Hello,

We deliver parcels and meals from small city depots. We want a sidewalk delivery robot that takes goods the last few kilometres by itself. We need 100 a year.

It carries 20 kg in at least 80 litres of dry room, which must take a 400 x 300 mm crate. The lid opens by itself within 5 s. Shut, it withstands a 200 N pull at its front edge. While shutting, it presses there with 25 N at most. Staff must reach the goods when the power is dead.

Our routes have 900 mm gaps, and lifts that take 900 mm of length. Height is 1.1 m at most, plus a flag whose top stands at least 1.2 m up. It turns on the spot within a 1.25 m circle, reaches 6 km/h on the level and climbs 10 degree ramps fully loaded. With one wheel on a 40 mm hump the others stay on the ground, and nothing but wheels may touch such a hump.

If power is cut at full speed, loaded, down that ramp, it stops within 2 m and stays there. Staff can still push it away. A standing person must reach the emergency stop, which follows ISO 13850. The robot must notice people on every side.

Our van ramps allow 85 kg empty. The charging points serve 25.6 V packs. We need five hours on a charge at an average draw of 130 W. It works all year in rain, splash and dust.

The maker would be an ordinary small-series equipment firm, with casting, machining, sheet metal, welding, moulding and forming of plastics and rubber, printing, coating, wiring and circuit board suppliers, and the usual catalogues.

Regards,
Fleet operations

The designer's answer:

**Loads from the footway**

I plan on 70 kg empty, but work the loads at 75 kg to leave room for growth. With goods that is 95 kg, or 233 N on each of four wheels.

- Ramp: 95 x 9.81 x sin 10° = 162 N, or 16 N m at a 100 mm wheel radius. Rolling drag, taken as 5% of the weight, adds 4.7 N m. Each wheel needs 5.2 N m.
- Hump: one wheel raised by 40 mm twists the wheel plane by 10 mm at each corner.

**Turning and driving**

1. **Skid steering.** Steered front wheels with 40° of lock on this 560 mm wheelbase would need a 3.1 m circle. Four fixed wheels turn within 2 x √(402² + 380²) = 1,106 mm. The price is scrubbing: at a grip of 0.7, each wheel needs 233 x 0.7 x 280/382 x 0.1 = 12 N m.

2. **Direct-drive hub motors.** Motors in the body would need chains that follow the suspension and leave the sealed base. A 128 x 20 mm outer-rotor motor fits inside the rim and gives 6.5 N m rated and 19 N m peak. That covers the ramp continuously and a turn for seconds.

3. **Wheel and brake in one hub.** The wheel turns on a 17 mm stainless shaft in two 6003 bearings, centred 37 mm apart. The tyre's middle lies between them, so the weight doesn't overhang. A spring-applied brake sits in the 98 mm carrier: 4 faces x 0.35 x 230 N x 25 mm = 8 N m. Four give 32 N m against the ramp's 16. The solid 200 mm tyre can't puncture, and leaves 51 mm below the carrier.

**Keeping four wheels down**

4. **Parallel links and coil-overs.** A rigid base would lift a wheel on the hump. On a single trailing arm, full traction of 190 N acts 177 mm below the pivot and shifts the wheel load by 190 x 177/234 = 144 N. With a lower arm and a parallel upper link, only their 21° slope counts: 73 N. Peak torque alone puts 19 N m / 75 mm = 254 N into the link.

5. **Spring rate.** The 10.7 N/mm spring gives 6 N/mm at the wheel. Goods use 8 of the 37 mm of bump travel. The hump changes each wheel load by 60 N, against the 141 N that the spring carries there when empty.

**Base and body**

6. **Welded tub, bolted beams.** The 5052 tub has a 2 mm floor and 3 mm sides. The pivots sit in milled 6061 beams, 40 mm deep, bolted on after welding, so welding can't pull their bores out of line.

7. **Goods above the battery.** A moulded foam tub holds 89 litres, with a floor of 388 x 440 mm. Side-by-side goods and battery would lengthen the robot. Eight posts carry the top frame.

8. **Formed shells.** Injection tools for shells up to 770 mm long can't be spread over 100 robots a year. I use vacuum-formed ABS, and PC-ABS for the bumpers, with a nominal 3 mm wall, rounded edges and at least 1.2° of draft. The scanner sees out through a smoked polycarbonate band, and six cameras through clear windows in it.

**A lid that is safe without power**

9. **Spring and ram.** The lid weighs on its hinge with about 19 N m. A ram alone, 68 mm from the hinge, would need 279 N of its 300 N. A spring round it gives 270 N shut and 29 N open, so the ram mainly moves a balanced lid. Its shutting force is limited to 180 N in hardware. If the ram reaches that limit before the lid sensor sees the striker, the main board must stop it and run it out again; that isn't in the model yet. The 98 mm stroke at 30 mm/s takes 3.3 s.

10. **Claw latch.** The claw holds the striker on an arc about its own axis, so a pull can't turn it. Bushes on both sides keep the pull off the 2 N m servo, which needs an estimated 0.4 N m against the lid seal. A keyed lock at the rear lets staff pull the claw open by wire.

**Power, sensing and cables**

11. **Supply and stop.** The 25.6 V, 30 Ah battery holds 768 Wh and gives 90 A, against a 79 A peak. Two stop buttons, at the rear and the front, are wired in series. The two contacts of either cut the supply of brakes, wheel drives, ram and servo without software; the brakes then grip. The key switch's "push" position lifts the brakes from a separate fuse.

12. **All-round sensing.** Eight ultrasonic sensors look to all sides, and six wide-angle cameras to front and rear. A stereo camera and a laser scanner look ahead.

13. **Wheel cables.** Each corner's motor, brake and encoder leads run in one 7 mm sleeve, unspliced, from carrier to driver board. The plugs pass a 40 mm port, and a split gland closes round the cable.

**Making 100 a year**

- Milled 6061: beams, yokes, cheeks, arms, links, carriers, forks, hinge. Small batches need only simple jigs; pocket corners have cutter radii.
- Turned: rims, rim covers, spindles, caps and ram sleeve in 6061; shafts and pins in stainless 303.
- Laser-cut, bent where needed: tub, deck, hatch, shelves, top frame, lid spine.
- Sawn: posts, pillars, risers.
- Printed PA12: camera bezel, lock housing, speaker pod, brackets.
- Routed or laser-cut acrylic: light bar and guides.
- Vacuum-formed: shells, lid, band, bumpers. Moulded in foam: cargo tub.
- Coiled: both kinds of spring.
- Etched, assembled and varnished: driver boards and main board.
- Bought: motors, brakes, dampers, bearings, ram, servo, battery, sensors, lamps, tyres.

**Assembly and service**

1. Weld the tub, press in its nuts, then bolt on beams, and to them yokes and cheeks, located by dowels.
2. Build each corner on the bench, hang it on its pivots and top pin, and pass its plugs into the tub.
3. Fit bumpers, boards, computer and battery.
4. Add belt tray, deck with posts, hatch, collar, shelves and ram.
5. Fit top frame with latch, then shell, lights and switches.
6. Drop in the cargo tub and hang the lid. Tighten its spine with the striker centred in the latch, then bond on the skin.

For battery work, lift out the cargo tub and undo ten hatch screws. The 460 x 480 mm hatch passes the 464 x 516 mm mouth. A tyre change needs the rim off; a mandrel in the shaft's M6 thread keeps the magnets off the stator.

**Check against the brief**

- 100 a year: met; the large tools are the shells' forming tools and one foam mould.
- 20 kg: met, with 29 mm of bump travel left.
- 80 litres and crate: met, 89 litres and a floor of 388 x 440 mm.
- Lid in 5 s: met, 3.5 s with the claw's turn.
- 25 N at the front edge: met by calculation, 17 N near shut and up to 21 N in mid-swing. At 100 mm from the hinge that is 130 to 160 N, which stays open. The limit alone would hold a hand there, so the reversal must be added and the force measured before release.
- 200 N pull: to be tested. The claw shaft sees 32 MPa.
- Goods reached without power: by key and handle. The claw takes 2 x 17 x sin 35° = 19.5 of the wire's 22 mm; the pull that turns the dead servo isn't shown and must be measured.
- 900 mm gap: met, 810 mm over the wheel screws.
- 900 mm length: met, 809 mm with the lid shut.
- 1.1 m height: met, 996 mm over the handle. Flag: met, 1,347 mm.
- 1.25 m circle: met, 1.11 m. Repeated turns exceed rated torque, at (12/6.5)² = 3.4 times its heat, so the drivers must limit them; motor heating is to be tested.
- 6 km/h: met, with 7.7 km/h at 205 rpm unloaded and about 7.7 x (1 - 1.2/19) = 7.2 km/h under level drag.
- Ramp: met, 5.2 of 6.5 N m.
- Hump: met. Clearance is 51 mm under the carriers, and 59 mm under the beams at full bump.
- Stop in 2 m: met by calculation on dry paving. (320 - 162)/95 = 1.66 m/s² gives 1.4 m if no wheel slides. Two metres need 6.8 of each brake's 8 N m, so its maker must confirm least torque and delay. With the mass centre about 0.4 m up, braking halves the rear wheels' load, so they need a grip of 0.7. Wet paving is to be tested.
- Holding: met, 32 N m against 16. Pushing away: met while the battery has charge, against 47 N of drag on the level; with a flat one, a service pack on the charging socket must lift the brakes. The buyer must say whether staff will carry one; if not, the brakes need hand releases.
- Emergency stop: reach met, 745 mm up at the rear and 670 mm up at the front, within ISO 13850's 0.6 to 1.7 m. A rear button alone would be out of reach of people whom the robot drives towards. The front one stands 12 mm ahead of the bumper, so a wall can press it too and leave the robot standing until staff come; it must be set back behind the bumper's face. The rest of ISO 13850 is to be assessed; the buttons' yellow background isn't drawn yet.
- 85 kg: met on estimate; counting the pieces gives about 75 kg, above my 70 kg plan. Weigh the first robot.
- Five hours: met at 130 W with a new, warm pack, 5.9 h. They need 650 of its 768 Wh, so losses by frost and age must be worked out; the real average draw is to be tested.
- Charging points: met on voltage, 25.6 V. The buyer must confirm plug, current (10 A at most) and a frost-free place, as the pack has no heater.
- Rain, splash and dust, and noticing people: to be tested.

One doubt and one trade-off remain. The wheel cable clears the upper link by an estimated 2 mm, so its free length must be held to 140 to 145 mm, and its path worked out from full droop to full bump. Some like plugs on the main board have unlike pins, so their leads need labels and fixed lengths. With those alone, a swapped lead could still put 25.6 V on a 12 V part and overheat it, so each of these plugs is keyed to fit only its own socket. The price is more kinds of plug to stock.

design.py (build123d, millimetres) builds the pieces and their assembly, and ends with product, the parts list, where each made piece names the folder of its shop programs. Part 1 of 4:

FILE: design.py
"""Sidewalk delivery robot: four hub motors on parallelogram links, a formed cargo body and a powered lid."""

import functools
import math

from build123d import *


def sin(angle):
    return math.sin(math.radians(angle))


def cos(angle):
    return math.cos(math.radians(angle))


def tan(angle):
    return math.tan(math.radians(angle))


def polar(radius, angle, centre=(0, 0)):
    return centre[0] + radius * cos(angle), centre[1] + radius * sin(angle)


def heading(start, end):
    return math.degrees(math.atan2(end[1] - start[1], end[0] - start[0]))


def less(a, b):
    return a[0] - b[0], a[1] - b[1]


def both(points):
    """Points and their mirror images across the first coordinate."""
    return [(s * p[0], *p[1:]) for p in points for s in ((1, -1) if p[0] else (1,))]


def four(x, y):
    return [(x, y), (-x, y), (-x, -y), (x, -y)]


def circle_of(radius, count, first=0):
    return [polar(radius, first + k * 360 / count) for k in range(count)]


PITCH = {3: 0.5, 4: 0.7, 5: 0.8, 6: 1.0, 8: 1.25, 12: 1.5}
CLEAR = {3: 3.4, 4: 4.5, 5: 5.5, 6: 6.6, 8: 9.0}
CLINCH_HOLE = {3: 4.2, 4: 5.4, 5: 6.4}
LEAD = 0.5  # lead-in chamfer

# ---- Suspension. A point is (distance from the robot's middle along y, height); lanes are x.
TYRE_D, TYRE_W, TYRE_SEAT, TYRE_BORE, TRACK, TREADS = 200, 40, 140, 136, 764, 22
AXLE = (280, TYRE_D / 2)  # wheelbase
KNEE, EYE, SHOCK_TOP = (216, 112), (274, 170), (208, 314)
ARM_PIVOT = (46, 177)
ARM_RUN = less(KNEE, ARM_PIVOT)
LINK_PIVOT = less(EYE, ARM_RUN)
ARM_L, ARM_SLOPE = math.hypot(*ARM_RUN), heading(ARM_PIVOT, KNEE)
SWING = (-6, 12)  # droop and bump: a damper of this length strokes 40
PIN_D, BUSH_D, BUSH_FLANGE, END_PLAY, TIGHT = 10, 12, 1, 0.2, 0.02
BEAM_X, BEAM_T, BEAM_R, BEAM_END, BEAM_Z = 309, 40, 80, 170, 176
BEAM_WALL, BEAM_FLOOR, BEAM_CORNER = 5, 4, 8.5
BEAM_BOLTS = both([(70, 126), (175, 126), (50, 240), (190, 232)])
CABLE_PORT, PORT_D = (128, 194), 40  # the wheel's plugs pass it
DOWELS, DOWEL_D, DOWEL_L, DOWEL_SEAT = [(16, 175), (-16, 240)], 6, 40, 10  # through cheek and yoke into the beam
RISER_Y, RISER_W, RISER_WALL = 150, 20, 2
YOKE_T, LUG_T, LUG_R, YOKE_TIP = 20, 10, 10, 178
LUG_X = BEAM_X + YOKE_T - LUG_T
SHOCK_X = LUG_X + LUG_T / 2
ARM_X, ARM_W, ARM_HUB_R, ARM_END_R, TONGUE_T = 332, 40, 15, 13, 20
LINK_X, LINK_T, LINK_H, LINK_R = ARM_X + ARM_W / 2, 14, 14, 11
CHEEK_X = LINK_X + BUSH_FLANGE + END_PLAY
CHEEK_FACE, CHEEK_EAR, CHEEK_KEEL, POST_HALF, POST_FOOT = 367, 15, 165, 24, 158
CHEEK_BOLTS = [(0, 168), (0, 235)]
PIVOT_L, PIVOT_SEAT, PIVOT_HOLE = 60, 10, 10.1  # a bored seat in the beam locates each shoulder screw; the cheek steadies its end
CHEEK_CAP_Z, CHEEK_CAP_D, CHEEK_CAP_H, CHEEK_PILOT, CHEEK_CAP_SINK = 186, 64, 16, (16, 2), (12, 3.5)
CLEVIS_D, CLEVIS_W, CLEVIS_SLOT, CLEVIS_END, CLEVIS_GAP = 26, 25, LUG_T + 0.4, 11, 18.5
SEAT_TOP, SEAT_FOOT, SPIGOT_D, SPIGOT_H = 26, 35, 19.6, 2
# 10.7 N/mm, 6 at the wheel: the payload takes 8 of the wheel's 37 of bump, and the bump rubber is met at 315 N, above the 300 of a laden emergency stop
SPRING_D, SPRING_WIRE, SPRING_COILS, SPRING_FREE = 27, 3.5, 11, 115
DAMPER_D, ROD_D, CUP_D, CUP_FLOOR, BUFFER_D, BUFFER_H, BUFFER_SQUEEZE = 16, 6, 17, 29, 15, 8, 4  # the bump rubber lies in a cup in the foot clevis
SHOCK_L = math.dist(EYE, SHOCK_TOP)
SPRING_L = SHOCK_L - SEAT_TOP - SEAT_FOOT


def eye_at(swing):
    return polar(ARM_L, ARM_SLOPE + swing, LINK_PIVOT)


BUMP = SHOCK_L - math.dist(eye_at(SWING[1]), SHOCK_TOP)
DROOP = math.dist(eye_at(SWING[0]), SHOCK_TOP) - SHOCK_L

# ---- Wheel drive. z runs outboard from the carrier's open face
DRIVE_X, CARRIER_R, CARRIER_T, CARRIER_FLOOR, BRAKE_ROOM = 346, 49, 34, 5, 78
GLAND_ANGLE, GLAND_PAD, GLAND_Z, LEAD_R = 138, 58, -9, 25.5  # the gland aims the motor's cable under the link at full bump
FLANGE_T, NECK_D, NECK_END, STATOR_SEAT, SPINDLE_END, SPINDLE_PILOT = 6, 60, 25, 44, 45, 2
BEARING_BORE, BEARING_D, BEARING_W = 17, 35, 10  # 6003
SEAL_D, SEAL_W, SEAL_Z = 72, 8, 16  # DIN 3760, 60 x 72 x 8
RIM_IN, RIM_OUT, RIM_LIP, RIM_BORE, WEB_IN, WEB_OUT, LIP_T = 20, 52, 148, 128, 52, 56, 3
MOTOR_Z, STACK, WINDING, STATOR_D, STATOR_HUB = 37, 20, 4, 115, 12
BRAKE_D, BRAKE_L, BRAKE_BORE, KEY_W, KEY_L, KEY_DEPTH, KEY_Z = 76, 22, 14, 5, 16, 3, -19  # DIN 6885
SHAFT_END, SHAFT_FLANGE, SHAFT_PILOT, CAP_D, CAP_END_D, CAP_H, CAP_PILOT, CAP_ROOM = -42, 50, 16, 54, 42, 19, 24, 14
SPINDLE_SCREWS = circle_of(43.5, 6, 30)  # these turn with the gland
BRAKE_SCREWS, CAP_SCREWS = circle_of(32, 3, 60), circle_of(16.5, 3, 60)
STATOR_SCREWS, RIM_SCREWS, WHEEL_SCREWS = circle_of(26, 4, 45), circle_of(67, 6), circle_of(18, 5)

# ---- Base tub
SIDE_T, PAN_T = 3, 2
TUB_X, TUB_Y, FLOOR_Z, SKIRT_Z, TUB_TOP, TUB_FLANGE = BEAM_X - BEAM_T, 270, 114, 107, 330, 292
SIDE_LINE = [(TUB_X - SIDE_T / 2, SKIRT_Z), (TUB_X - SIDE_T / 2, TUB_TOP - SIDE_T / 2), (TUB_FLANGE, TUB_TOP - SIDE_T / 2)]
PAN_HALF = [(TUB_Y - PAN_T / 2, FLOOR_Z - PAN_T / 2), (TUB_Y - PAN_T / 2, TUB_TOP - PAN_T / 2), (TUB_FLANGE, TUB_TOP - PAN_T / 2)]
PAN_LINE = [(-y, z) for y, z in PAN_HALF[::-1]] + PAN_HALF
FLANGE_HOLE = 282
SIDE_NUTS, END_NUTS = [0, -235, 235], [-170, 170]
BUMPER_X, BUMPER_CORNER, BUMPER_Y, BUMPER_LOW, BUMPER_TOP, BUMPER_BOW = 262, 32, 388, 129, 324, 2800
BROW_Z, BROW_ANGLE, CHIN_Z, BUMPER_DRAFT, BUMPER_EDGE, SCALLOP_R, SCALLOP_Z, SCALLOP_MOUTH = 297, 38, 148, 2, 10, 126, 302, 23
LAMP_X, LAMP_Z, LAMP_D, LAMP_BODY, LAMP_SEAL = 153, 209, 87, 80, 1.8
BLOCK_AT, BLOCK_X = four(232, 40), 24  # bonded blocks about the bumper's middle
BUMPER_Z, AIR_HOLES = 220, [(x, -315) for x in range(-90, 91, 20)]
FAN, FAN_HOLES, FAN_Z, FILTER_T, FILTER_FOOT, LAMP_PORT = 80, 71.5, 215, 10, 3, (90, 160)
FLOOR_DRAINS = four(254, 254)
BATTERY, PAD_T, PAD_FREE, PAD_W, BATTERY_PLAY, STRAP_Y, STRAP_W, STRAP_X = (170, 280, 125), 3.5, 5, 10, 0.8, 70, 30, 102
STRAP_HALF = [(BATTERY[0] / 2 + BATTERY_PLAY + 1, PAD_T + BATTERY[2] + 1), (BATTERY[0] / 2 + BATTERY_PLAY + 1, 1), (STRAP_X + 9, 1)]
STRAP_LINE = [(-x, z) for x, z in STRAP_HALF[::-1]] + STRAP_HALF
STOP_W, STOP_LINE, STOP_HOLES = 50, [(1, 32), (1, 1), (22, 1)], both([(15, 13)])
STOP_Y = BATTERY[1] / 2 + BATTERY_PLAY
BOARD_T, BOARD_CORNER, BOARD_HOLE, STANDOFF_H = 1.6, 3, 3.2, 10
DRIVER, DRIVER_AT, DRIVER_HOLES = (100, 84), (195, 205), four(45, 37)
MAIN, MAIN_AT, MAIN_HOLES = (120, 170), (-185, 0), four(55, 80) + [(55, 0), (-55, 0)]
DRIVER_PLUGS = {"supply": (-38, 8), "motor": (36, 8), "brake": (41, -16), "sensors": (20, -35), "bus in": (-29, -35), "bus out": (-10, -35)}
MAIN_PLUGS = {name: (x, 68 - 17 * k) for x, names in ((50, ("supply", "contactor", "stop", "tail lamps", "", "computer", "fan", "head lamps", "bus")), (-50, ("ram", "left tape", "right tape", "sonars", "", "speaker", "signal", "servo", "lid sensor"))) for k, name in enumerate(names) if name} | {"push": (12, -68)}
COMPUTER_AT, COMPUTER_HOLES = (185, 0), four(40, 72)
RADIO_AT, CONTACTOR_AT, FUSE_AT, BOX_HOLES = (0, -198.5), (-70, 200), (72, 200), [(-42, 0), (42, 0)]

# ---- Body. Its plan is a flat front, a wide bow and a corner; an inset is measured in from the belt's widest line.
BODY_Y, FLAT_X, BOW_R, BOW_ANGLE, CORNER_R = 385, 130, 520, 12, 91
CORNER_AT = (FLAT_X + (BOW_R - CORNER_R) * sin(BOW_ANGLE), BODY_Y - BOW_R + (BOW_R - CORNER_R) * cos(BOW_ANGLE))
BODY_X = CORNER_AT[0] + CORNER_R
WALL, BAND_WALL, SEAM, BAND_GAP, BAND_BOND = 3, 2.5, 0.15, 2, 1
BELT_Z, BELT_TOP, TRAY_DRAFT, TRAY_EDGE, COLLAR_DRAFT, COLLAR_EDGE = 456, 498, 3, 14, 6, 7
LAND_H, LAND_DRAFT, STRIP_Z, STRIP_H, STRIP_T, STRIP_IN, STRIP_SCREW = 18, 3, 446, 23, 4, 3.7, (180, 6)  # the collar laps over a strip that is bonded into the tray
LIP_IN, LIP_H, LIP_ROOT, TAPE_W, TAPE_T, TAPE_SQUEEZE = 16, 16, 1.5, 6, 3, 1  # the band laps over the collar's lip, on foam tape
SHELL_Z, SHELL_TOP, SHELL_IN, SHELL_DRAFT, SHELL_EDGE, BAND_TOP = 581, 842, 9.5, 1.2, 8, 636
NOTCH_FOOT, NOTCH_HEAD, NOTCH_Z = 133, 72, 622
SONAR_Z, SONAR_D, SONAR_ANGLE = 437, 15, 37
CAMERA_Z, CAMERA_ANGLE, EYELET_D, EYELET_HOLE, STEREO_Z, SLOT, STEREO_BASE = 536, 28, 20, 16, 792, (170, 18), 120
WINDOW, WINDOW_Z, WINDOW_PLAY = (208, 78), 774, 1  # the bezel's shield covers the play round its plug
LIGHT_IN, LIGHT_W, LIGHT_T, TAB_Z, TAB_X, SIGNAL = 9, 30, 12, 828, 201, (194, 6, 17)
DECK_Z, DECK_T, DECK_IN, DECK_OPENING, HATCH, HATCH_T = TUB_TOP + WALL, 3, 21, (424, 440), (460, 480), 2
DECK_TOP = DECK_Z + DECK_T
HATCH_Z = DECK_TOP + TAPE_T - TAPE_SQUEEZE
CARGO_Z = HATCH_Z + HATCH_T
HATCH_SCREWS, LOOM_PORTS, LOOM_D, DRAINS, DRAIN_D = four(224, 170) + both([(224, 0)]) + four(65, 233), four(90, 254), 20, four(215, 340), 8
POSTS, POST_W, FRAME_T, FRAME_IN, CARGO = four(252, 235) + four(138, 338), 30, 5, 24, (464, 516)
FRAME_Z = SHELL_TOP - WALL - FRAME_T
SHELF_TOP, SHELF_T, SHELF_Y, PILLARS, PILLAR_D = CAMERA_Z - 13, 3, 274, both([(45, 316), (205, 296)]), 12
POD_Y, POD_L, POD_SCREWS, POD_PORT = -352, 58, both([(30, -323)]), (0, -335)
SWITCH_Z, SWITCH_X, SWITCH_D = 745, (-95, 60, 105, -50), 22  # stop button, key switch, charging socket and the lid's release lock
POLE_Y, POLE_D, POLE_OFF, POLE_LEAN, POLE_FOOT, POLE_L, CLAMP_Z, CLAMP_SCREWS = 20, 10, 34, 1, 65, 600, 811, [(0, -9), (0, 9)]

# ---- Lid
LID_Z, LID_IN, SKIRT_H, SKIRT_DRAFT, LID_LEAN, LID_TOP, LID_SLOPE, LID_RIDGE, RIDGE_R, LID_EDGE = 855.5, 8.5, 18, 1.5, 6, 985, 17, -100, 500, 30
LINER_Z, LINER_H = 858, 14
ANTENNA_Y, BUTTON_Y, HANDLE_ANGLE, HANDLE_X = -238, -314, 7, 49
HINGE, KNUCKLE, HINGE_PIN, LEAF_X, HINGE_W, RAM_STROKE = (384, SHELL_TOP + 6), 6, 6, 89, 40, 100
LID_OPEN, HEEL_L, HEEL_W, HEEL_AT, LEAF_LOW, STOP_LUG = 80, 25, 14, 18, 5.5, (-13, -27)  # the open leaf's two heels meet a pin in each block
STOP_PIN = polar(LEAF_LOW + HINGE_PIN / 2, -LID_OPEN - 90, polar(HEEL_AT, -LID_OPEN))
HINGE_SCREWS, LEAF_SCREWS = [(0, -51), (0, -31)], both([(14, -34), (34, -34)])  # from the hinge's axis
FORK, FORK_PIN, FORK_SLOT, FORK_GAP, FORK_SCREWS = (40, 24, 59), 47, 20.4, 22, [(-11, 0), (11, 0)]
RAM_Y, STRIKER_Y, CLAW_R, CLAW_T, CLAW_OPEN = 316, -305, 30, 6, 70
RAM_FOOT, RAM_EYE = (RAM_Y, SHELF_TOP + FORK_PIN), (RAM_Y, LINER_Z - FORK_PIN)
CLAW_AT = (STRIKER_Y, RAM_EYE[1] - CLAW_R)
RAM_L, RAM_SPARE = RAM_EYE[1] - RAM_FOOT[1], 1  # the lid is shut, or on its stop, before the ram is at its end
RAM_D, RAM_ROD, RAM_SEAT, RAM_SEAT_D, RAM_SLOT, RAM_SLOT_AT = 28, 14, 40, 40, (64, 69), (-5, RAM_Y + 1.5)
# A spring round the ram carries the lid: 270 N shut and 29 N open, within 35 N of what the lid's weight asks at every angle
LIFT_D, LIFT_WIRE, LIFT_COILS, LIFT_L, LIFT_FREE = 41, 4, 21, 120, 230
RELEASE_EYE, RELEASE_PULL, SHEATH_D = polar(17, CLAW_OPEN / 2), 22, 5  # a wire from the release lock turns the claw by this eye
LOCK_X, LOCK_WALL, LOCK_FOOT, LOCK_SCREWS, SERVO_HOLES = 31, 7, 5.5, four(44, 12), [(y, z) for y in (-5, 5) for z in (-34.85, 14.65)]
SPINE_T, SPINE_L, SPINE_Y = 3, 690, 15
SPINE_LINE = [(-48.5, 30), (-48.5, SPINE_T / 2), (48.5, SPINE_T / 2), (48.5, 30)]
HAND_HOLES, HAND_D = both([(120, -170), (120, 180)]), 100  # they reach the spine's screws and the nuts of antenna, button and handle
LID_PORT, TAPE_PORT, PORT_HOLE = (-31, RAM_Y), (66, 300), 14  # the cables of the lid, and of the light tapes
LID_LOOP = 110  # the loop of the lid's cables ends so far above the ram's foot
SPACER_D, LIMITER_D = 10, 6  # metal sleeves take the screws' force where they pass ABS and acrylic
CARGO_WALL, CARGO_DRAFT, CARGO_RIM, GASKET_T, GASKET_SQUEEZE = 22, 1.6, 14, 8, 2

UP, DOWN = (Align.CENTER, Align.CENTER, Align.MIN), (Align.CENTER, Align.CENTER, Align.MAX)


# ---- Features


def frame(origin, z_dir, x_dir=None):
    return Location(Plane(origin, x_dir=x_dir, z_dir=z_dir))


def above(points, z, by=(0, 0)):
    """Places on a face that looks up."""
    return [Pos(x + by[0], y + by[1], z) for x, y in points]


def below(points, z, by=(0, 0)):
    """Places on a face that looks down."""
    return [place * Rot(180, 0, 0) for place in above(points, z, by)]


def holes(places, d, depth):
    with Locations(*places):
        Cylinder(d / 2, depth, align=DOWN, mode=Mode.SUBTRACT)


def through(places, d, reach=8):
    """Holes through a thin wall, to both sides of each place."""
    with Locations(*places):
        Cylinder(d / 2, 2 * reach, mode=Mode.SUBTRACT)


def tapped(places, m, depth):
    """Blind threads, with the tap drill's run-on below them."""
    holes(places, m, depth)
    holes(places, m - PITCH[m], depth + 2 * PITCH[m])


def countersinks(places, bore, top):
    with Locations(*places):
        Cone(bore / 2, top / 2, (top - bore) / 2, align=DOWN, mode=Mode.SUBTRACT)


def lead_ins(places, d):
    countersinks(places, d, d + 2 * LEAD)


def section(points, plane=Plane.XZ):
    with BuildSketch(plane) as sketch:
        Polygon(*points, align=None)
    return sketch.sketch


def corners(outline):
    """The vertices at which an outline really turns."""
    found = []
    for vertex in outline.vertices():
        ways = [e.tangent_at(t) for e in outline.edges() for t in (0, 1) if (e @ t - Vector(vertex)).length < 1e-4]
        if abs(ways[0].dot(ways[1])) < 0.9995:
            found.append(vertex)
    return found


def lever(a, ra, b, rb):
    """Two circles and the straight flanks between them."""
    along, spread = heading(a, b), math.degrees(math.acos((ra - rb) / math.dist(a, b)))
    with BuildSketch() as sketch:
        with BuildLine():
            ThreePointArc(polar(ra, along + spread, a), polar(ra, along + 180, a), polar(ra, along - spread, a))
            Line(polar(ra, along - spread, a), polar(rb, along - spread, b))
            ThreePointArc(polar(rb, along - spread, b), polar(rb, along, b), polar(rb, along + spread, b))
            Line(polar(rb, along + spread, b), polar(ra, along + spread, a))
        make_face()
    return sketch.sketch


def folded(line, t, plane):
    """Sheet of thickness t about its middle line; the inside radius is t."""
    with BuildSketch(plane) as sketch:
        with BuildLine():
            FilletPolyline(*line, radius=1.5 * t)
        trace(line_width=t)
    return sketch.sketch.clean()


def plan(inset, z=0):
    """The body's outline."""
    with BuildSketch(Plane.XY.offset(z)) as sketch:
        with BuildLine():
            front = Line((0, inset - BODY_Y), (FLAT_X, inset - BODY_Y))
            bow = JernArc(front @ 1, (1, 0), BOW_R - inset, BOW_ANGLE)
            corner = JernArc(bow @ 1, bow % 1, CORNER_R - inset, 90 - BOW_ANGLE)
            Line(corner @ 1, (BODY_X - inset, 0))
            mirror(about=Plane.YZ)
            mirror(about=Plane.XZ)
        make_face()
    return sketch.sketch.clean()


def on_wall(x, y, angle, z, lean):
    """A place on an upright wall: z points out, at that angle from the front, and y up the wall."""
    return frame((x, y, z), (sin(angle) * cos(lean), -cos(angle) * cos(lean), sin(lean)), (cos(angle), sin(angle), 0))


def on_corner(side, angle, inset, z, lean=0):
    x, y = polar(CORNER_R - inset, angle - 90, (CORNER_AT[0], -CORNER_AT[1]))
    return on_wall(side * x, y, side * angle, z, lean)


def shell_inset(z):
    return SHELL_IN + (z - SHELL_Z) * tan(SHELL_DRAFT)


def on_shell(x, z):
    return on_wall(x, shell_inset(z) - BODY_Y, 0, z, SHELL_DRAFT)


def on_slope(y):
    return Pos(0, y, LID_TOP + (y - LID_RIDGE) * tan(LID_SLOPE)) * Rot(LID_SLOPE, 0, 0)


def and_rear(places):
    return [*places, *[Rot(0, 0, 180) * place for place in places]]


SONAR_IN = (BELT_Z - SONAR_Z) * tan(TRAY_DRAFT)
SONARS = and_rear([on_wall(0, SONAR_IN - BODY_Y, 0, SONAR_Z, -TRAY_DRAFT), *[on_corner(s, SONAR_ANGLE, SONAR_IN, SONAR_Z, -TRAY_DRAFT) for s in (1, -1)],
                   on_wall(BODY_X - SONAR_IN, 0, 90, SONAR_Z, -TRAY_DRAFT)])
CAMERAS = [on_wall(0, 43 - BODY_Y, 0, CAMERA_Z, 0), *[on_corner(s, CAMERA_ANGLE, 43, CAMERA_Z) for s in (1, -1)]]
BAND_IN = shell_inset(CAMERA_Z) + WALL + BAND_BOND
EYELETS = and_rear([on_wall(0, BAND_IN - BODY_Y, 0, CAMERA_Z, SHELL_DRAFT), *[on_corner(s, CAMERA_ANGLE, BAND_IN, CAMERA_Z, SHELL_DRAFT) for s in (1, -1)]])
COLLAR_SCREWS = and_rear([on_wall(BODY_X - STRIP_SCREW[1] * tan(LAND_DRAFT), s * STRIP_SCREW[0], 90, BELT_Z + STRIP_SCREW[1], LAND_DRAFT) for s in (1, -1)])
CAMERA_SCREWS = [tuple((place * Pos(dx, 0, 0)).position)[:2] for place in CAMERAS for dx in (-8, 8)]
SWITCHES = [Rot(0, 0, 180) * on_shell(x, SWITCH_Z) for x in SWITCH_X]
FRONT_STOP = on_shell(-105, 670)  # the second stop button, between the bezel's edge and the post behind the shell
CLAMP = on_wall(BODY_X - shell_inset(CLAMP_Z), POLE_Y, 90, CLAMP_Z, SHELL_DRAFT)
HANDLE = Pos(0, LID_RIDGE + RIDGE_R * tan(LID_SLOPE / 2), LID_TOP - RIDGE_R) * Rot(HANDLE_ANGLE, 0, 0) * Pos(0, 0, RIDGE_R)
DECK_SCREWS = both([(FLANGE_HOLE, y) for y in SIDE_NUTS]) + [(x, s * FLANGE_HOLE) for x in END_NUTS for s in (-1, 1)]
RISERS = four(FLANGE_HOLE, RISER_Y)
ALL_PILLARS = [(x, s * y) for s in (-1, 1) for x, y in PILLARS]
LIGHT_LINE = LIGHT_IN + LIGHT_W - 8
BAR_SCREWS = both([(115, LIGHT_LINE - BODY_Y), polar(CORNER_R - LIGHT_LINE, -30, (CORNER_AT[0], -CORNER_AT[1]))])
GUIDE_SCREWS = [(BODY_X - LIGHT_LINE, -190), (BODY_X - LIGHT_LINE, 60), polar(CORNER_R - LIGHT_LINE, 65, CORNER_AT)]
LIGHT_SCREWS = BAR_SCREWS + both(GUIDE_SCREWS)
HINGE_X = LEAF_X + BUSH_FLANGE + END_PLAY / 2 + HINGE_W / 2
BLOCK_SCREWS = both([(HINGE_X + x, HINGE[0] + y) for x, y in HINGE_SCREWS])
SPINE_SCREWS = [(x, HINGE[0] + y) for x, y in LEAF_SCREWS] + [(x, at + y) for at in (RAM_Y, STRIKER_Y) for x, y in FORK_SCREWS]
SHELF_MOUNT = [(x, -RAM_Y) for x, _ in FORK_SCREWS]  # the scanner's riser at the front, the ram's foot at the rear
DRIVERS_AT = [(sx * DRIVER_AT[0], sy * DRIVER_AT[1]) for sx, sy in ((1, -1), (-1, -1), (-1, 1), (1, 1))]
BOARD_POSTS = [(x + dx, y + dy) for x, y in DRIVERS_AT for dx, dy in DRIVER_HOLES] + [(MAIN_AT[0] + x, MAIN_AT[1] + y) for x, y in MAIN_HOLES]
FLOOR_NUTS = [(at[0] + x, at[1] + y) for at, points in (((0, 0), four(STRAP_X, STRAP_Y) + four(STOP_HOLES[0][0], STOP_Y + STOP_HOLES[0][1])), (COMPUTER_AT, COMPUTER_HOLES), (RADIO_AT, BOX_HOLES), (CONTACTOR_AT, BOX_HOLES), (FUSE_AT, BOX_HOLES)) for x, y in points]

# ---- The skin. Each body is the outer shape less w of wall, carried on past its open edge by "past".


@functools.cache
def tray_body(w=0, past=0):
    with BuildPart() as part:
        extrude(plan(w - past * tan(TRAY_DRAFT), BELT_Z + past), amount=BELT_Z + past - TUB_TOP - w, dir=(0, 0, -1), taper=TRAY_DRAFT)
        fillet(part.edges().group_by(Axis.Z)[0], TRAY_EDGE - w)
    return part.part


@functools.cache
def collar_body(w=0, past=0):
    with BuildPart() as part:
        extrude(plan(w - past * tan(LAND_DRAFT), BELT_Z - past), amount=LAND_H + past, dir=(0, 0, 1), taper=LAND_DRAFT)
        extrude(plan(w + LAND_H * tan(LAND_DRAFT), BELT_Z + LAND_H), amount=BELT_TOP - BELT_Z - LAND_H - w, dir=(0, 0, 1), taper=COLLAR_DRAFT)
        fillet(part.edges().group_by(Axis.Z)[-1], COLLAR_EDGE - w)
        extrude(plan(LIP_IN + w - w * tan(TRAY_DRAFT), BELT_TOP - w), amount=LIP_H + w + past, dir=(0, 0, 1), taper=TRAY_DRAFT)
        fillet(part.faces().filter_by(Plane.XY).sort_by(Axis.Z)[1].inner_wires()[0].edges(), LIP_ROOT + w)
    return part.part


@functools.cache
def band_body(w=0, past=0):
    with BuildPart() as part:
        extrude(plan(shell_inset(BELT_TOP - past) + WALL + BAND_BOND + w, BELT_TOP - past), amount=BAND_TOP - BELT_TOP + 2 * past, dir=(0, 0, 1), taper=SHELL_DRAFT)
    return part.part


@functools.cache
def shell_body(w=0, past=0):
    with BuildPart() as part:
        extrude(plan(shell_inset(SHELL_Z - past) + w, SHELL_Z - past), amount=SHELL_TOP - SHELL_Z + past - w, dir=(0, 0, 1), taper=SHELL_DRAFT)
        fillet(part.edges().group_by(Axis.Z)[-1], SHELL_EDGE - w)
    return part.part


@functools.cache
def lid_body(w=0, past=0):
    front, ridge = -BODY_Y - 30, (LID_RIDGE + w * tan(LID_SLOPE / 2), LID_TOP - w)
    with BuildPart() as part:
        extrude(plan(LID_IN + w - past * tan(SKIRT_DRAFT), LID_Z - past), amount=SKIRT_H + past, dir=(0, 0, 1), taper=SKIRT_DRAFT)
        extrude(plan(LID_IN + w + SKIRT_H * tan(SKIRT_DRAFT), LID_Z + SKIRT_H), amount=LID_TOP - LID_Z, dir=(0, 0, 1), taper=LID_LEAN)
        with BuildSketch(Plane.YZ) as side:
            Polygon((front, SHELL_Z), (-front, SHELL_Z), (-front, ridge[1]), ridge, (front, ridge[1] + (front - ridge[0]) * tan(LID_SLOPE)), align=None)
            fillet(side.vertices().sort_by_distance((*ridge, 0))[0], RIDGE_R - w)
        extrude(amount=BODY_Y, both=True, mode=Mode.INTERSECT)
        roof = [face for face in part.faces() if face.normal_at().Z > 0.9]
        fillet([e for e in part.edges() if sum(any(e.is_same(g) for g in face.edges()) for face in roof) == 1], LID_EDGE - w)
    return part.part


@functools.cache
def liner_body(w=0, past=0):
    rim = LID_IN + WALL + (LINER_Z + LINER_H - LID_Z) * tan(SKIRT_DRAFT)
    with BuildPart() as part:
        extrude(plan(rim + w - past * tan(TRAY_DRAFT), LINER_Z + LINER_H + past), amount=LINER_H + past - w, dir=(0, 0, -1), taper=TRAY_DRAFT)
        fillet(part.edges().group_by(Axis.Z)[0], 2 * WALL - w)
    return part.part


def bumper_plan(inset, z):
    reach = 170
    with BuildSketch(Plane.XY.offset(z)) as sketch:
        with Locations((0, BUMPER_BOW - BUMPER_Y)):
            Circle(BUMPER_BOW - inset)
        half = [(BUMPER_X - inset + (y + TUB_Y) * tan(BUMPER_DRAFT), y) for y in (-TUB_Y - reach, reach - TUB_Y)]
        Polygon(*half, *[(-x, y) for x, y in half[::-1]], align=None, mode=Mode.INTERSECT)
        fillet(sketch.vertices().filter_by(lambda v: v.Y < -TUB_Y and abs(v.X) > 1), BUMPER_CORNER - inset)
    return sketch.sketch


@functools.cache
def bumper_body(w=0, past=0):
    brow, chin, rear = BROW_Z - w * tan(BROW_ANGLE / 2), CHIN_Z + w * tan(BROW_ANGLE / 2), past - TUB_Y
    with BuildPart() as part:
        extrude(bumper_plan(w, chin), amount=brow - chin, dir=(0, 0, 1))
        extrude(bumper_plan(w, brow), amount=BUMPER_TOP + 1 - w - brow, dir=(0, 0, 1), taper=BROW_ANGLE)
        extrude(bumper_plan(w, chin), amount=chin - BUMPER_LOW + 1 - w, dir=(0, 0, -1), taper=BROW_ANGLE)
        side = [(y, z + s * (w - (y + TUB_Y) * tan(BUMPER_DRAFT))) for z, s, ys in ((BUMPER_LOW, 1, (-BUMPER_Y - 9, rear)), (BUMPER_TOP, -1, (rear, -BUMPER_Y - 9))) for y in ys]
        extrude(section(side, Plane.YZ), amount=BUMPER_Y, both=True, mode=Mode.INTERSECT)
        creases = [e for e in part.edges() if e.bounding_box().size.Z < 6 and e.bounding_box().min.Y < -TUB_Y - 1]
        fillet(creases, BUMPER_EDGE - w)
        r, mouth = SCALLOP_R + w, SCALLOP_MOUTH - BUMPER_Y + w * tan(22.5)
        with BuildSketch(Plane.XY.offset(SCALLOP_Z + SCALLOP_R)) as scallop:
            Polygon((0, mouth + 130), (0, mouth - 40), (r + 43, mouth - 40), (r + 3, mouth), (r + 3 - 130 * tan(BUMPER_DRAFT), mouth + 130), align=None)
            fillet(scallop.vertices().sort_by_distance((r + 3, mouth, 0))[0], 8 - w)
        revolve(axis=Axis((0, 0, SCALLOP_Z + SCALLOP_R), (0, 1, 0)), mode=Mode.SUBTRACT)
    return part.part


def top_openings():
    """What is cut from both the shell's flange and the frame below it: cargo mouth, striker and lid lever."""
    with BuildSketch() as sketch:
        RectangleRounded(*CARGO, 40)
        with Locations((0, STRIKER_Y)):
            RectangleRounded(2 * LOCK_X, FORK[1] + 12, 5)
        with Locations(RAM_SLOT_AT):
            RectangleRounded(*RAM_SLOT, 5)
    return sketch.sketch


TRAY_HOLES = [(DECK_SCREWS + RISERS + POD_SCREWS, 7), (DRAINS, DRAIN_D), (ALL_PILLARS + POSTS[4:], 12), ([POD_PORT], LOOM_D + 6)]
GUIDE_HOLE = LIMITER_D + 1  # the acrylic grows and shrinks with the weather
SHELL_HOLES = [(POSTS, 14), (both([TAPE_PORT]), 22), (LIGHT_SCREWS, GUIDE_HOLE), (BLOCK_SCREWS, SPACER_D + 0.5)]
LINER_HOLES = [(SPINE_SCREWS, SPACER_D + 0.5), ([LID_PORT], PORT_HOLE), (HAND_HOLES, HAND_D)]
SKIN_HOLES = [([on_slope(ANTENNA_Y), on_slope(BUTTON_Y)], SWITCH_D + 0.5), ([HANDLE * Pos(s * HANDLE_X, 0) for s in (1, -1)], CLEAR[4])]
SIGNAL_NOTCH, AIR_D, FLAG_PLATE_T, COLLAR_HOLE, STRIP_HOLE = 10, 10, 3, 4, 2.8


def tray_opening():
    with BuildSketch(Plane.XY.offset(TUB_TOP)) as sketch:
        RectangleRounded(2 * TUB_X - 6, 2 * TUB_Y - 4, 10)
    return sketch.sketch


def make_belt_tray():
    with BuildPart() as part:
        add(tray_body())
        add(tray_body(WALL, 5), mode=Mode.SUBTRACT)
        extrude(tray_opening(), amount=WALL, mode=Mode.SUBTRACT)
        for points, d in TRAY_HOLES:
            holes(above(points, DECK_Z), d, WALL)
        through(SONARS, SONAR_D)
    return part.part


def make_belt_collar():
    with BuildPart() as part:
        add(collar_body())
        add(collar_body(WALL, 5), mode=Mode.SUBTRACT)
        through(COLLAR_SCREWS, COLLAR_HOLE)
        split(bisect_by=Plane.XY.offset(BELT_Z + SEAM))
    return part.part


def make_belt_strip():
    """One of two halves. It backs the belt's seam and locates the collar, which comes off again over deck and shelves."""
    with BuildPart() as part:
        with BuildSketch(Plane.XY.offset(STRIP_Z)):
            add(plan(STRIP_IN))
            add(plan(STRIP_IN + STRIP_T), mode=Mode.SUBTRACT)
        extrude(amount=STRIP_H, dir=(0, 0, 1))
        split(bisect_by=Plane.YZ.offset(1))
        through(COLLAR_SCREWS, STRIP_HOLE, 12)
    return part.part


def make_band():
    """Bonded into the shell on a bed of polyurethane, at a height that a jig sets. Its foot seals sideways, so that height isn't critical."""
    with BuildPart() as part:
        add(band_body())
        add(band_body(BAND_WALL, 5), mode=Mode.SUBTRACT)
        through(EYELETS, EYELET_HOLE)
        split(bisect_by=Plane.XY.offset(BELT_TOP + BAND_GAP))
    return part.part


def front_openings():
    """The rise of the shell's lower edge over the scanner, and the stereo camera's window."""
    half = [(NOTCH_FOOT + 20, SHELL_Z - 20), (NOTCH_FOOT + 20, SHELL_Z), (NOTCH_FOOT - 5, SHELL_Z), (NOTCH_HEAD, NOTCH_Z)]
    with BuildSketch(Plane.XZ.offset(BODY_Y - 22)) as sketch:
        Polygon(*half, *[(-x, z) for x, z in half[::-1]], align=None)
        fillet([v for v in sketch.vertices() if abs(v.X) < NOTCH_FOOT], 30)
        with Locations((0, WINDOW_Z)):
            RectangleRounded(*WINDOW, 6)
    return sketch.sketch


def signal_notch():
    with BuildSketch(Plane.XY.offset(SHELL_TOP)) as sketch:
        with Locations((0, FRAME_IN - BODY_Y - 10)):
            RectangleRounded(SIGNAL[0] + 14, 20, 5)
    return sketch.sketch


def make_upper_shell():
    with BuildPart() as part:
        add(shell_body())
        add(shell_body(WALL, 5), mode=Mode.SUBTRACT)
        extrude(front_openings(), amount=22, dir=(0, -1, 0), mode=Mode.SUBTRACT)
        extrude(Pos(0, 0, SHELL_TOP) * top_openings(), amount=-WALL, mode=Mode.SUBTRACT)
        extrude(signal_notch(), amount=-SIGNAL_NOTCH, mode=Mode.SUBTRACT)
        for points, d in SHELL_HOLES:
            holes(above(points, SHELL_TOP), d, WALL)
        through(SWITCHES + [FRONT_STOP], SWITCH_D + 0.5)
        through([CLAMP * Pos(x, y) for x, y in CLAMP_SCREWS], CLEAR[4])
    return part.part


def make_lid_skin():
    with BuildPart() as part:
        add(lid_body())
        add(lid_body(WALL, 5), mode=Mode.SUBTRACT)
        for places, d in SKIN_HOLES:
            through(places, d)
    return part.part


def make_lid_liner():
    with BuildPart() as part:
        add(liner_body())
        add(liner_body(WALL, 5), mode=Mode.SUBTRACT)
        for points, d in LINER_HOLES:
            holes(above(points, LINER_Z + WALL), d, WALL)
    return part.part


def on_bumper(x, z, w=0):
    angle = math.degrees(math.asin(x / BUMPER_BOW))
    return on_wall(*polar(BUMPER_BOW - w, angle - 90, (0, BUMPER_BOW - BUMPER_Y)), angle, z, 0)


LAMPS = [on_bumper(s * LAMP_X, LAMP_Z) for s in (1, -1)]
AIR_INLETS = [frame((x, y, BUMPER_LOW - (y + TUB_Y) * tan(BUMPER_DRAFT)), (0, -sin(BUMPER_DRAFT), -cos(BUMPER_DRAFT))) for x, y in AIR_HOLES]


def make_bumper():
    with BuildPart() as part:
        add(bumper_body())
        add(bumper_body(WALL, 5), mode=Mode.SUBTRACT)
        through([frame(place.position, (0, -1, 0)) for place in LAMPS], LAMP_BODY + 1, 12)
        through(AIR_INLETS, AIR_D)
        split(bisect_by=Plane.XZ.offset(TUB_Y + SEAM))
    return part.part


def make_bumper_block(side=1):
    """Bonded inside the bumper's flank; two threaded inserts take screws from inside the tub."""
    with BuildPart() as part:
        with Locations((side * (BLOCK_AT[0][0] + 10), -TUB_Y - 15, BUMPER_Z)):
            Box(2 * BLOCK_X - 4, 30, 2 * BLOCK_AT[0][1] + 24)
        add(bumper_body(WALL, 5), mode=Mode.INTERSECT)
        with Locations((side * BLOCK_AT[0][0], -TUB_Y - 15, BUMPER_Z)):
            Box(2 * BLOCK_X - 12, 30, 2 * BLOCK_AT[0][1] - 24, mode=Mode.SUBTRACT)
        holes([frame((x, -TUB_Y, BUMPER_Z + z), (0, 1, 0)) for x, z in BLOCK_AT if x * side > 0], 6, 14)
    return part.part


def make_camera_bezel():
    """The shield on the front, with the stereo camera's slot and the scoop below it. z = 0 is the shell's face at the slot."""
    top, foot, low, t, deep = TAB_Z - STEREO_Z - 1, NOTCH_Z - STEREO_Z + 0.5, WINDOW_Z - STEREO_Z, 1.6, 9
    with BuildPart() as part:
        with BuildSketch() as shield:
            Polygon((127, top), (-127, top), (-106, -70), (-NOTCH_HEAD + 6, foot), (NOTCH_HEAD - 6, foot), (106, -70), align=None)
            fillet(shield.vertices().filter_by(lambda v: abs(v.Y + 70) < 1), 200)
        extrude(amount=t)
        with BuildSketch():
            with Locations((0, low)):
                RectangleRounded(WINDOW[0] - WINDOW_PLAY, WINDOW[1] - WINDOW_PLAY, 6)
        extrude(amount=-deep)
        with BuildSketch(Plane.XY.offset(t)) as mouth:
            Polygon((90, -14), (-90, -14), (-100, -52), (100, -52), align=None)
            fillet(mouth.vertices(), 5)
        with BuildSketch(Plane.XY.offset(2 - deep)) as floor:
            Polygon((85, -17), (-85, -17), (-87, -26), (87, -26), align=None)
            fillet(floor.vertices(), 3)
        loft(mode=Mode.SUBTRACT)
        with BuildSketch(Plane.XY.offset(t)):
            SlotOverall(*SLOT)
        extrude(amount=-t - deep, mode=Mode.SUBTRACT)
        holes(below(both([(94, 0)]), -deep), 2.3, 8)
    return part.part


SIGNAL_Y = shell_inset(TAB_Z) - 0.4 - BODY_Y


def signal_recess():
    with BuildSketch() as sketch:
        with Locations((0, SIGNAL_Y + 4.5)):
            RectangleRounded(SIGNAL[0] + 10, 9, 4)
    return sketch.sketch


def make_light_bar():
    tab = SHELL_TOP - TAB_Z
    with BuildPart() as part:
        with BuildSketch():
            add(plan(LIGHT_IN))
            add(plan(LIGHT_IN + LIGHT_W), mode=Mode.SUBTRACT)
            split(bisect_by=Plane.XZ.offset(CORNER_AT[1]))
        extrude(amount=LIGHT_T, dir=(0, 0, 1))
        with BuildPart():
            with BuildSketch():
                add(plan(LIGHT_IN))
                add(plan(shell_inset(TAB_Z) - 0.4), mode=Mode.SUBTRACT)
            extrude(amount=tab, dir=(0, 0, -1))
            extrude(section([(TAB_X, -tab), (TAB_X + tab, 0), (-TAB_X - tab, 0), (-TAB_X, -tab)]), amount=BODY_Y, dir=(0, -1, 0), mode=Mode.INTERSECT)
        extrude(signal_recess(), amount=LIGHT_T - 2, mode=Mode.SUBTRACT)
        holes(above(BAR_SCREWS, LIGHT_T), GUIDE_HOLE, LIGHT_T)
    return part.part


def make_light_guide():
    with BuildPart() as part:
        with BuildSketch():
            add(plan(LIGHT_IN))
            add(plan(LIGHT_IN + LIGHT_W), mode=Mode.SUBTRACT)
            split(bisect_by=Plane.XZ.offset(CORNER_AT[1] - 0.5), keep=Keep.BOTTOM)
            split(bisect_by=Plane.YZ.offset(HINGE_X + HINGE_W / 2 + 1))
        extrude(amount=LIGHT_T, dir=(0, 0, 1))
        holes(above(GUIDE_SCREWS, LIGHT_T), GUIDE_HOLE, LIGHT_T)
    return part.part


def make_speaker_pod():
    """Hangs under the belt in the bumper's scallop. z = 0 is its top, y = 0 its front."""
    r, centre = SCALLOP_R - 2, SCALLOP_Z + SCALLOP_R - TUB_TOP
    with BuildPart() as part:
        with BuildSketch(Plane.XZ):
            with Locations((0, centre)):
                Circle(r)
        extrude(amount=-POD_L)
        fillet(part.edges().filter_by(GeomType.CIRCLE).sort_by(Axis.Y)[0], 8)
        split(bisect_by=Plane.XY, keep=Keep.BOTTOM)
        holes([Pos(0, POD_L / 2, 0)], 40.4, 14)
        holes([Pos(0, POD_L / 2, 0)], 35, 19)
        holes(above(circle_of(13.5, 12) + circle_of(7, 6, 15) + [(0, 0)], 0, (0, POD_L / 2)), 5.5, 30)
        holes(above(POD_SCREWS, 0, (0, -POD_Y)), 3.3, 12)
    return part.part


def make_flag_clamp():
    """A slit collar; z = 0 lies on the shell and y runs up it."""
    with BuildPart() as part:
        with BuildSketch(Plane.XZ):
            with Locations((0, POLE_OFF)):
                Circle(POLE_D / 2 + 3)
            Polygon((-8, 0), (8, 0), (8, POLE_OFF), (-8, POLE_OFF), align=None)
            with Locations((9, POLE_OFF)):
                RectangleRounded(18, 14, 2)
        extrude(amount=15, both=True)
        through([Pos(0, 0, POLE_OFF) * Rot(-90 - POLE_LEAN, 0, 0)], POLE_D, 25)
        with Locations((12, 0, POLE_OFF)):
            Box(20, 50, 1.5, mode=Mode.SUBTRACT)
        holes([Pos(12.5, 0, POLE_OFF + 7)], CLEAR[4], 14)
        holes(below(CLAMP_SCREWS, 0), 3.3, 16)
    return part.part


def make_flag_plate():
    """Spreads a knock on the pole over the shell's wall"""
    with BuildPart() as part:
        with BuildSketch():
            RectangleRounded(120, 42, 6)
        extrude(amount=FLAG_PLATE_T)
        holes(above(CLAMP_SCREWS, FLAG_PLATE_T), CLEAR[4], FLAG_PLATE_T)
    return part.part


CARGO_H = LINER_Z - GASKET_T + GASKET_SQUEEZE - CARGO_Z
CARGO_NECK = SHELL_TOP + 1 - CARGO_Z


def cargo_body():
    with BuildPart() as part:
        with BuildSketch(Plane.XY.offset(CARGO_NECK)):
            RectangleRounded(CARGO[0] - 4, CARGO[1] - 4, 44)
        extrude(amount=CARGO_NECK, dir=(0, 0, -1), taper=CARGO_DRAFT)
        fillet(part.edges().group_by(Axis.Z)[0], 26)
        with BuildSketch(Plane.XY.offset(CARGO_H)):
            RectangleRounded(CARGO[0] + 2 * CARGO_RIM, CARGO[1] + 2 * CARGO_RIM, 56)
        extrude(amount=CARGO_H - CARGO_NECK, dir=(0, 0, -1), taper=CARGO_DRAFT)
    return part.part


def cargo_room():
    with BuildPart() as part:
        with BuildSketch(Plane.XY.offset(CARGO_H)):
            RectangleRounded(CARGO[0] - 4 - 2 * CARGO_WALL, CARGO[1] - 4 - 2 * CARGO_WALL, 30)
        extrude(amount=CARGO_H - CARGO_WALL, dir=(0, 0, -1), taper=CARGO_DRAFT)
        fillet(part.edges().group_by(Axis.Z)[0], 10)
    return part.part


def make_cargo_tub():
    with BuildPart() as part:
        add(cargo_body())
        add(cargo_room(), mode=Mode.SUBTRACT)
    return part.part


# ---- Base and frame


def make_floor_pan():
    with BuildPart() as part:
        extrude(folded(PAN_LINE, PAN_T, Plane.YZ), amount=TUB_X - SIDE_T, both=True)
        holes(above(BOARD_POSTS, FLOOR_Z), CLINCH_HOLE[3], PAN_T)
        holes(above(FLOOR_NUTS, FLOOR_Z), CLINCH_HOLE[4], PAN_T)
        holes(above(FLOOR_DRAINS, FLOOR_Z), DRAIN_D, PAN_T)
        holes(above([p for p in DECK_SCREWS if p[0] in END_NUTS], TUB_TOP), CLINCH_HOLE[5], PAN_T)
        with BuildSketch(Plane.XZ):
            with Locations(*[(x, BUMPER_Z + z) for x, z in BLOCK_AT]):
                Circle(CLEAR[5] / 2)
            with Locations(*both([LAMP_PORT])):
                Circle(LOOM_D / 2)
            with Locations((0, FAN_Z)):
                with GridLocations(FAN_HOLES, FAN_HOLES, 2, 2):
                    Circle(CLEAR[4] / 2)
                for x in range(-30, 31, 10):
                    with Locations((x, 0)):
                        SlotOverall(74 - abs(x), 7, rotation=90)
        extrude(amount=TUB_Y, both=True, mode=Mode.SUBTRACT)
    return part.part

def make_side_wall():
    with BuildPart() as part:
        extrude(folded(SIDE_LINE, SIDE_T, Plane.XZ), amount=TUB_Y + 3, both=True)
        holes([frame((TUB_X, y, z), (1, 0, 0)) for y, z in BEAM_BOLTS], CLEAR[6], SIDE_T)
        holes([frame((TUB_X, y, z), (1, 0, 0)) for y, z in both([CABLE_PORT])], PORT_D + 0.4, SIDE_T)
        holes(above([(FLANGE_HOLE, y) for y in SIDE_NUTS], TUB_TOP), CLINCH_HOLE[5], SIDE_T)
        holes(above([(FLANGE_HOLE, s * RISER_Y) for s in (1, -1)], TUB_TOP), CLEAR[6], SIDE_T)
    return part.part


RISER_H = TUB_TOP - SIDE_T - BEAM_Z - BEAM_R
RISER_L = 35


def make_riser():
    with BuildPart() as part:
        with BuildSketch():
            RectangleRounded(RISER_L, RISER_W, RISER_WALL)
            Rectangle(RISER_L - 2 * RISER_WALL, RISER_W - 2 * RISER_WALL, mode=Mode.SUBTRACT)
        extrude(amount=RISER_H)
    return part.part


def make_battery_strap():
    with BuildPart() as part:
        extrude(folded(STRAP_LINE, PAN_T, Plane.XZ), amount=STRAP_W / 2, both=True)
        holes(above(both([(STRAP_X, 0)]), PAN_T), CLEAR[4], PAN_T)
    return part.part


def make_battery_stop():
    with BuildPart() as part:
        extrude(folded(STOP_LINE, PAN_T, Plane.YZ), amount=STOP_W / 2, both=True)
        holes(above(STOP_HOLES, PAN_T), CLEAR[4], PAN_T)
    return part.part


def make_battery_pad():
    """A foam frame that the straps squeeze by 30%."""
    with BuildPart() as part:
        with BuildSketch():
            RectangleRounded(BATTERY[0] - 10, BATTERY[1] - 10, 15)
            offset(amount=-PAD_W, mode=Mode.SUBTRACT)
        extrude(amount=PAD_FREE)
    return part.part


def make_deck():
    with BuildPart() as part:
        with BuildSketch():
            add(plan(DECK_IN))
            RectangleRounded(*DECK_OPENING, 20, mode=Mode.SUBTRACT)
        extrude(amount=DECK_T, dir=(0, 0, 1))
        holes(above(DECK_SCREWS + ALL_PILLARS, DECK_T), CLEAR[5], DECK_T)
        holes(above(RISERS + POSTS, DECK_T), CLEAR[6], DECK_T)
        holes(above(POD_SCREWS, DECK_T), CLEAR[4], DECK_T)
        holes(above(HATCH_SCREWS, DECK_T), CLINCH_HOLE[4], DECK_T)
        holes(above(LOOM_PORTS + [POD_PORT], DECK_T), LOOM_D, DECK_T)
        holes(above(DRAINS, DECK_T), DRAIN_D, DECK_T)
    return part.part


def make_hatch():
    with BuildPart() as part:
        with BuildSketch():
            RectangleRounded(*HATCH, 40)
        extrude(amount=HATCH_T)
        holes(above(HATCH_SCREWS, HATCH_T), CLEAR[4], HATCH_T)
    return part.part


POST_L, POST_THREAD = FRAME_Z - DECK_TOP, 19


def post_section():
    """30 x 30 profile with 8 mm T-slots."""
    h = POST_W / 2
    slot = [(h, -4), (h - 2, -4), (h - 2, -8), (h - 5, -8), (6, -4), (6, 4), (h - 5, 8), (h - 2, 8), (h - 2, 4), (h, 4), (h, h - 1), (h - 1, h)]
    return [(x * c - y * s, x * s + y * c) for c, s in ((1, 0), (0, 1), (-1, 0), (0, -1)) for x, y in slot]


def make_post():
    with BuildPart() as part:
        extrude(section(post_section(), Plane.XY), amount=POST_L)
        holes([Pos(0, 0, POST_L)], 6 - PITCH[6], POST_L)
        holes(above([(0, 0)], POST_L) + below([(0, 0)], 0), 6, POST_THREAD)
    return part.part


PILLAR_L, PILLAR_THREAD = SHELF_TOP - SHELF_T - DECK_TOP, 12


def make_pillar():
    with BuildPart() as part:
        Cylinder(PILLAR_D / 2, PILLAR_L, align=UP)
        tapped(above([(0, 0)], PILLAR_L) + below([(0, 0)], 0), 5, PILLAR_THREAD)
    return part.part


def make_sensor_shelf():
    with BuildPart() as part:
        with BuildSketch() as outline:
            add(plan(FRAME_IN))
            split(bisect_by=Plane.XZ.offset(SHELF_Y))
            fillet(corners(outline), 5)
            with Locations(*[(x, y) for x, y in POSTS if y < -SHELF_Y]):
                RectangleRounded(POST_W + 3, POST_W + 3, 2, mode=Mode.SUBTRACT)
        extrude(amount=SHELF_T, dir=(0, 0, 1))
        holes(above([(x, -y) for x, y in PILLARS] + SHELF_MOUNT, SHELF_T), CLEAR[5], SHELF_T)
        holes(above(CAMERA_SCREWS, SHELF_T), CLEAR[3], SHELF_T)
    return part.part


SCANNER_Y, SCANNER_H = -330, 38


def make_scanner_riser():
    """Stands on the shelf's two middle screws and reaches forward over the camera."""
    ahead = SCANNER_Y + RAM_Y
    with BuildPart() as part:
        Box(40, 14, SCANNER_H, align=UP)
        with BuildSketch(Plane.XY.offset(SCANNER_H)):
            with Locations((0, ahead)):
                RectangleRounded(78, 46, 8)
        extrude(amount=-8)
        holes(below(FORK_SCREWS, 0), 6, 14)
        holes(above(both([(33, ahead)]), SCANNER_H), 2.3, 8)
    return part.part


def make_top_frame():
    with BuildPart() as part:
        with BuildSketch():
            add(plan(FRAME_IN))
            add(top_openings(), mode=Mode.SUBTRACT)
        extrude(amount=FRAME_T, dir=(0, 0, 1))
        holes(above(POSTS, FRAME_T), CLEAR[6], FRAME_T)
        holes(above(both([TAPE_PORT]), FRAME_T), PORT_HOLE, FRAME_T)
        holes(above(LIGHT_SCREWS, FRAME_T) + above(LOCK_SCREWS, FRAME_T, (0, STRIKER_Y)), 4, FRAME_T)
        holes(above(BLOCK_SCREWS, FRAME_T), CLINCH_HOLE[5], FRAME_T)
    return part.part


def make_board(size, screws):
    with BuildPart() as part:
        with BuildSketch():
            RectangleRounded(*size, BOARD_CORNER)
        extrude(amount=BOARD_T)
        holes(above(screws, BOARD_T), BOARD_HOLE, BOARD_T)
    return part.part


def make_driver_board():
    return make_board(DRIVER, DRIVER_HOLES)


def make_main_board():
    return make_board(MAIN, MAIN_HOLES)


# ---- Suspension. Beam, yoke and cheek are drawn from the side: x along the robot, y up from the floor, z outboard.

PIVOTS = both([ARM_PIVOT, LINK_PIVOT])
PIVOT_THREAD, CHEEK_THREAD, BEAM_THREAD, RISER_THREAD, BEAM_EDGE, CHEEK_EDGE, CLEVIS_EDGE, FLARE = 16, 20, 16, 14, 1.5, 1, 1.5, 1
RISER_TAPS = [frame((s * RISER_Y, BEAM_Z + BEAM_R, FLANGE_HOLE - BEAM_X), (0, 1, 0)) for s in (1, -1)]


def make_side_beam():
    top, bottom = BEAM_Z + BEAM_R, BEAM_Z - BEAM_R
    with BuildPart() as part:
        with BuildSketch():
            with Locations((0, BEAM_Z)):
                SlotCenterToCenter(2 * BEAM_END, 2 * BEAM_R)
        extrude(amount=-BEAM_T)
        chamfer(part.edges().group_by(Axis.Z)[-1], BEAM_EDGE)
        with BuildSketch(Plane.XY.offset(-BEAM_FLOOR)) as pockets:
            with Locations((0, BEAM_Z)):
                SlotCenterToCenter(2 * BEAM_END, 2 * (BEAM_R - BEAM_WALL))
                Rectangle(18, 2 * BEAM_R, mode=Mode.SUBTRACT)
            with Locations((0, ARM_PIVOT[1])):
                SlotCenterToCenter(2 * ARM_PIVOT[0], 22, mode=Mode.SUBTRACT)
            for (u, z), r in [*[(p, 7) for p in BEAM_BOLTS], *[(p, 11) for p in both([LINK_PIVOT])], *[(p, 8) for p in both([(RISER_Y, top - 14)]) + DOWELS[1:]]]:
                add(lever((u, z), r, (u, top + 10 if z > BEAM_Z else bottom - 10), r), mode=Mode.SUBTRACT)
            fillet(corners(pockets), BEAM_CORNER)
        extrude(amount=BEAM_T, dir=(0, 0, -1), mode=Mode.SUBTRACT)
        holes(above(PIVOTS, 0), PIN_D, PIVOT_SEAT)
        tapped(above(PIVOTS, -PIVOT_SEAT), 8, PIVOT_THREAD)
        tapped(above(CHEEK_BOLTS, 0), 8, CHEEK_THREAD)
        holes(above(DOWELS, 0), DOWEL_D - TIGHT, DOWEL_SEAT)
        holes(above(DOWELS, 0), DOWEL_D - 0.2, DOWEL_SEAT + 0.6)
        tapped(below(BEAM_BOLTS, -BEAM_T), 6, BEAM_THREAD)
        tapped(RISER_TAPS, 6, RISER_THREAD)
        holes(above(both([CABLE_PORT]), 0), PORT_D, BEAM_FLOOR)
        for points, d in ((PIVOTS, PIN_D), (DOWELS, DOWEL_D - TIGHT), (both([CABLE_PORT]), PORT_D)):
            lead_ins(above(points, 0), d)
    return part.part


YOKE_BORES = [(both([LINK_PIVOT]), PIVOT_HOLE), (both([SHOCK_TOP]), PIN_D), (DOWELS, DOWEL_D + TIGHT)]


def make_shock_yoke():
    top, r = LINK_PIVOT[1] + 26, 24
    half = [(POST_HALF, POST_FOOT), (POST_HALF, top - 2 * r), (LINK_PIVOT[0], top - 2 * r), (LINK_PIVOT[0], top)]
    with BuildPart() as part:
        with BuildSketch() as outline:
            Polygon(*half, *[(-u, z) for u, z in half[::-1]], align=None)
            for root, tip in zip(both([(LINK_PIVOT[0], top - r)]), both([SHOCK_TOP])):
                add(lever(root, r, tip, LUG_R))
            fillet([v for v in corners(outline) if abs(v.X) < 2 * POST_HALF], 9)
            fillet([v for v in corners(outline) if v.Y > LINK_PIVOT[1]], 40)
        extrude(amount=YOKE_T, dir=(0, 0, 1))
        with Locations(*both([(YOKE_TIP + 50, SHOCK_TOP[1])])):
            Box(100, 100, YOKE_T - LUG_T, align=UP, mode=Mode.SUBTRACT)
        for points, d in YOKE_BORES:
            holes(above(points, YOKE_T), d, YOKE_T)
            lead_ins(above(points, YOKE_T), d)
        lead_ins(below(DOWELS, 0), DOWEL_D + TIGHT)
        holes(above(CHEEK_BOLTS, YOKE_T), CLEAR[8], YOKE_T)
    return part.part


HEAD_SINK, CHEEK_CAP_THREAD = (17, CHEEK_FACE - BEAM_X + PIVOT_SEAT - PIVOT_L), 14


def make_cheek():
    """Holds the outer ends of the four pivot screws. z = 0 is its outer face."""
    plate, pads, top = CHEEK_FACE - CHEEK_X, CHEEK_FACE - BEAM_X - YOKE_T, LINK_PIVOT[1] + CHEEK_EAR
    with BuildPart() as part:
        with BuildSketch():
            Polygon((0, CHEEK_KEEL), ARM_PIVOT, LINK_PIVOT, *[(-u, z) for u, z in (LINK_PIVOT, ARM_PIVOT)], align=None)
            offset(amount=CHEEK_EAR)
        extrude(amount=plate, dir=(0, 0, -1))
        chamfer(part.edges().group_by(Axis.Z)[-1], CHEEK_EDGE)
        with BuildSketch(Plane.XY.offset(-plate)):
            with Locations((0, (top + POST_FOOT) / 2)):
                RectangleRounded(2 * POST_HALF, top - POST_FOOT, 5)
        extrude(amount=pads - plate, dir=(0, 0, -1))
        holes(above(PIVOTS, 0), PIVOT_HOLE, plate)
        holes(above(PIVOTS, 0), *HEAD_SINK)
        lead_ins(above(PIVOTS, -HEAD_SINK[1]), PIVOT_HOLE)
        holes(above(DOWELS, 0), DOWEL_D + TIGHT, pads)
        lead_ins(below(DOWELS, -pads), DOWEL_D + TIGHT)
        holes(above(CHEEK_BOLTS, 0), CLEAR[8], pads)
        holes(above(CHEEK_BOLTS, 0), *CHEEK_SINK)
        holes(above([(0, CHEEK_CAP_Z)], 0), *CHEEK_PILOT)
        tapped(above([(0, CHEEK_CAP_Z)], -CHEEK_PILOT[1]), 6, CHEEK_CAP_THREAD)
    return part.part


SPIGOT_R, SPIGOT_END = CHEEK_PILOT[0] / 2 - 0.1, 0.3 - CHEEK_PILOT[1]
CHEEK_CAP_BACK = [(SPIGOT_R - LEAD, SPIGOT_END), (SPIGOT_R, SPIGOT_END + LEAD), (SPIGOT_R, 0), (CHEEK_CAP_D / 2, 0)]
CHEEK_CAP_DOME = [(CHEEK_CAP_D / 2, 8), (CHEEK_CAP_D / 2 - 3, 13), (CHEEK_CAP_D / 2 - 10, CHEEK_CAP_H)]


def make_cheek_cap():
    with BuildPart() as part:
        revolve(section([(CLEAR[6] / 2, SPIGOT_END), *CHEEK_CAP_BACK, *CHEEK_CAP_DOME, (CLEAR[6] / 2, CHEEK_CAP_H)]), Axis.Z)
        holes([Pos(0, 0, CHEEK_CAP_H)], *CHEEK_CAP_SINK)
    return part.part


ARM_HUB = ARM_X - BEAM_X - BUSH_FLANGE
ARM_FORK = TONGUE_T + 2 * BUSH_FLANGE + END_PLAY


ARM_MOUTHS = above([(0, 0), (ARM_L, 0)], ARM_W / 2), below([(0, 0)], -ARM_HUB) + below([(ARM_L, 0)], -ARM_W / 2)
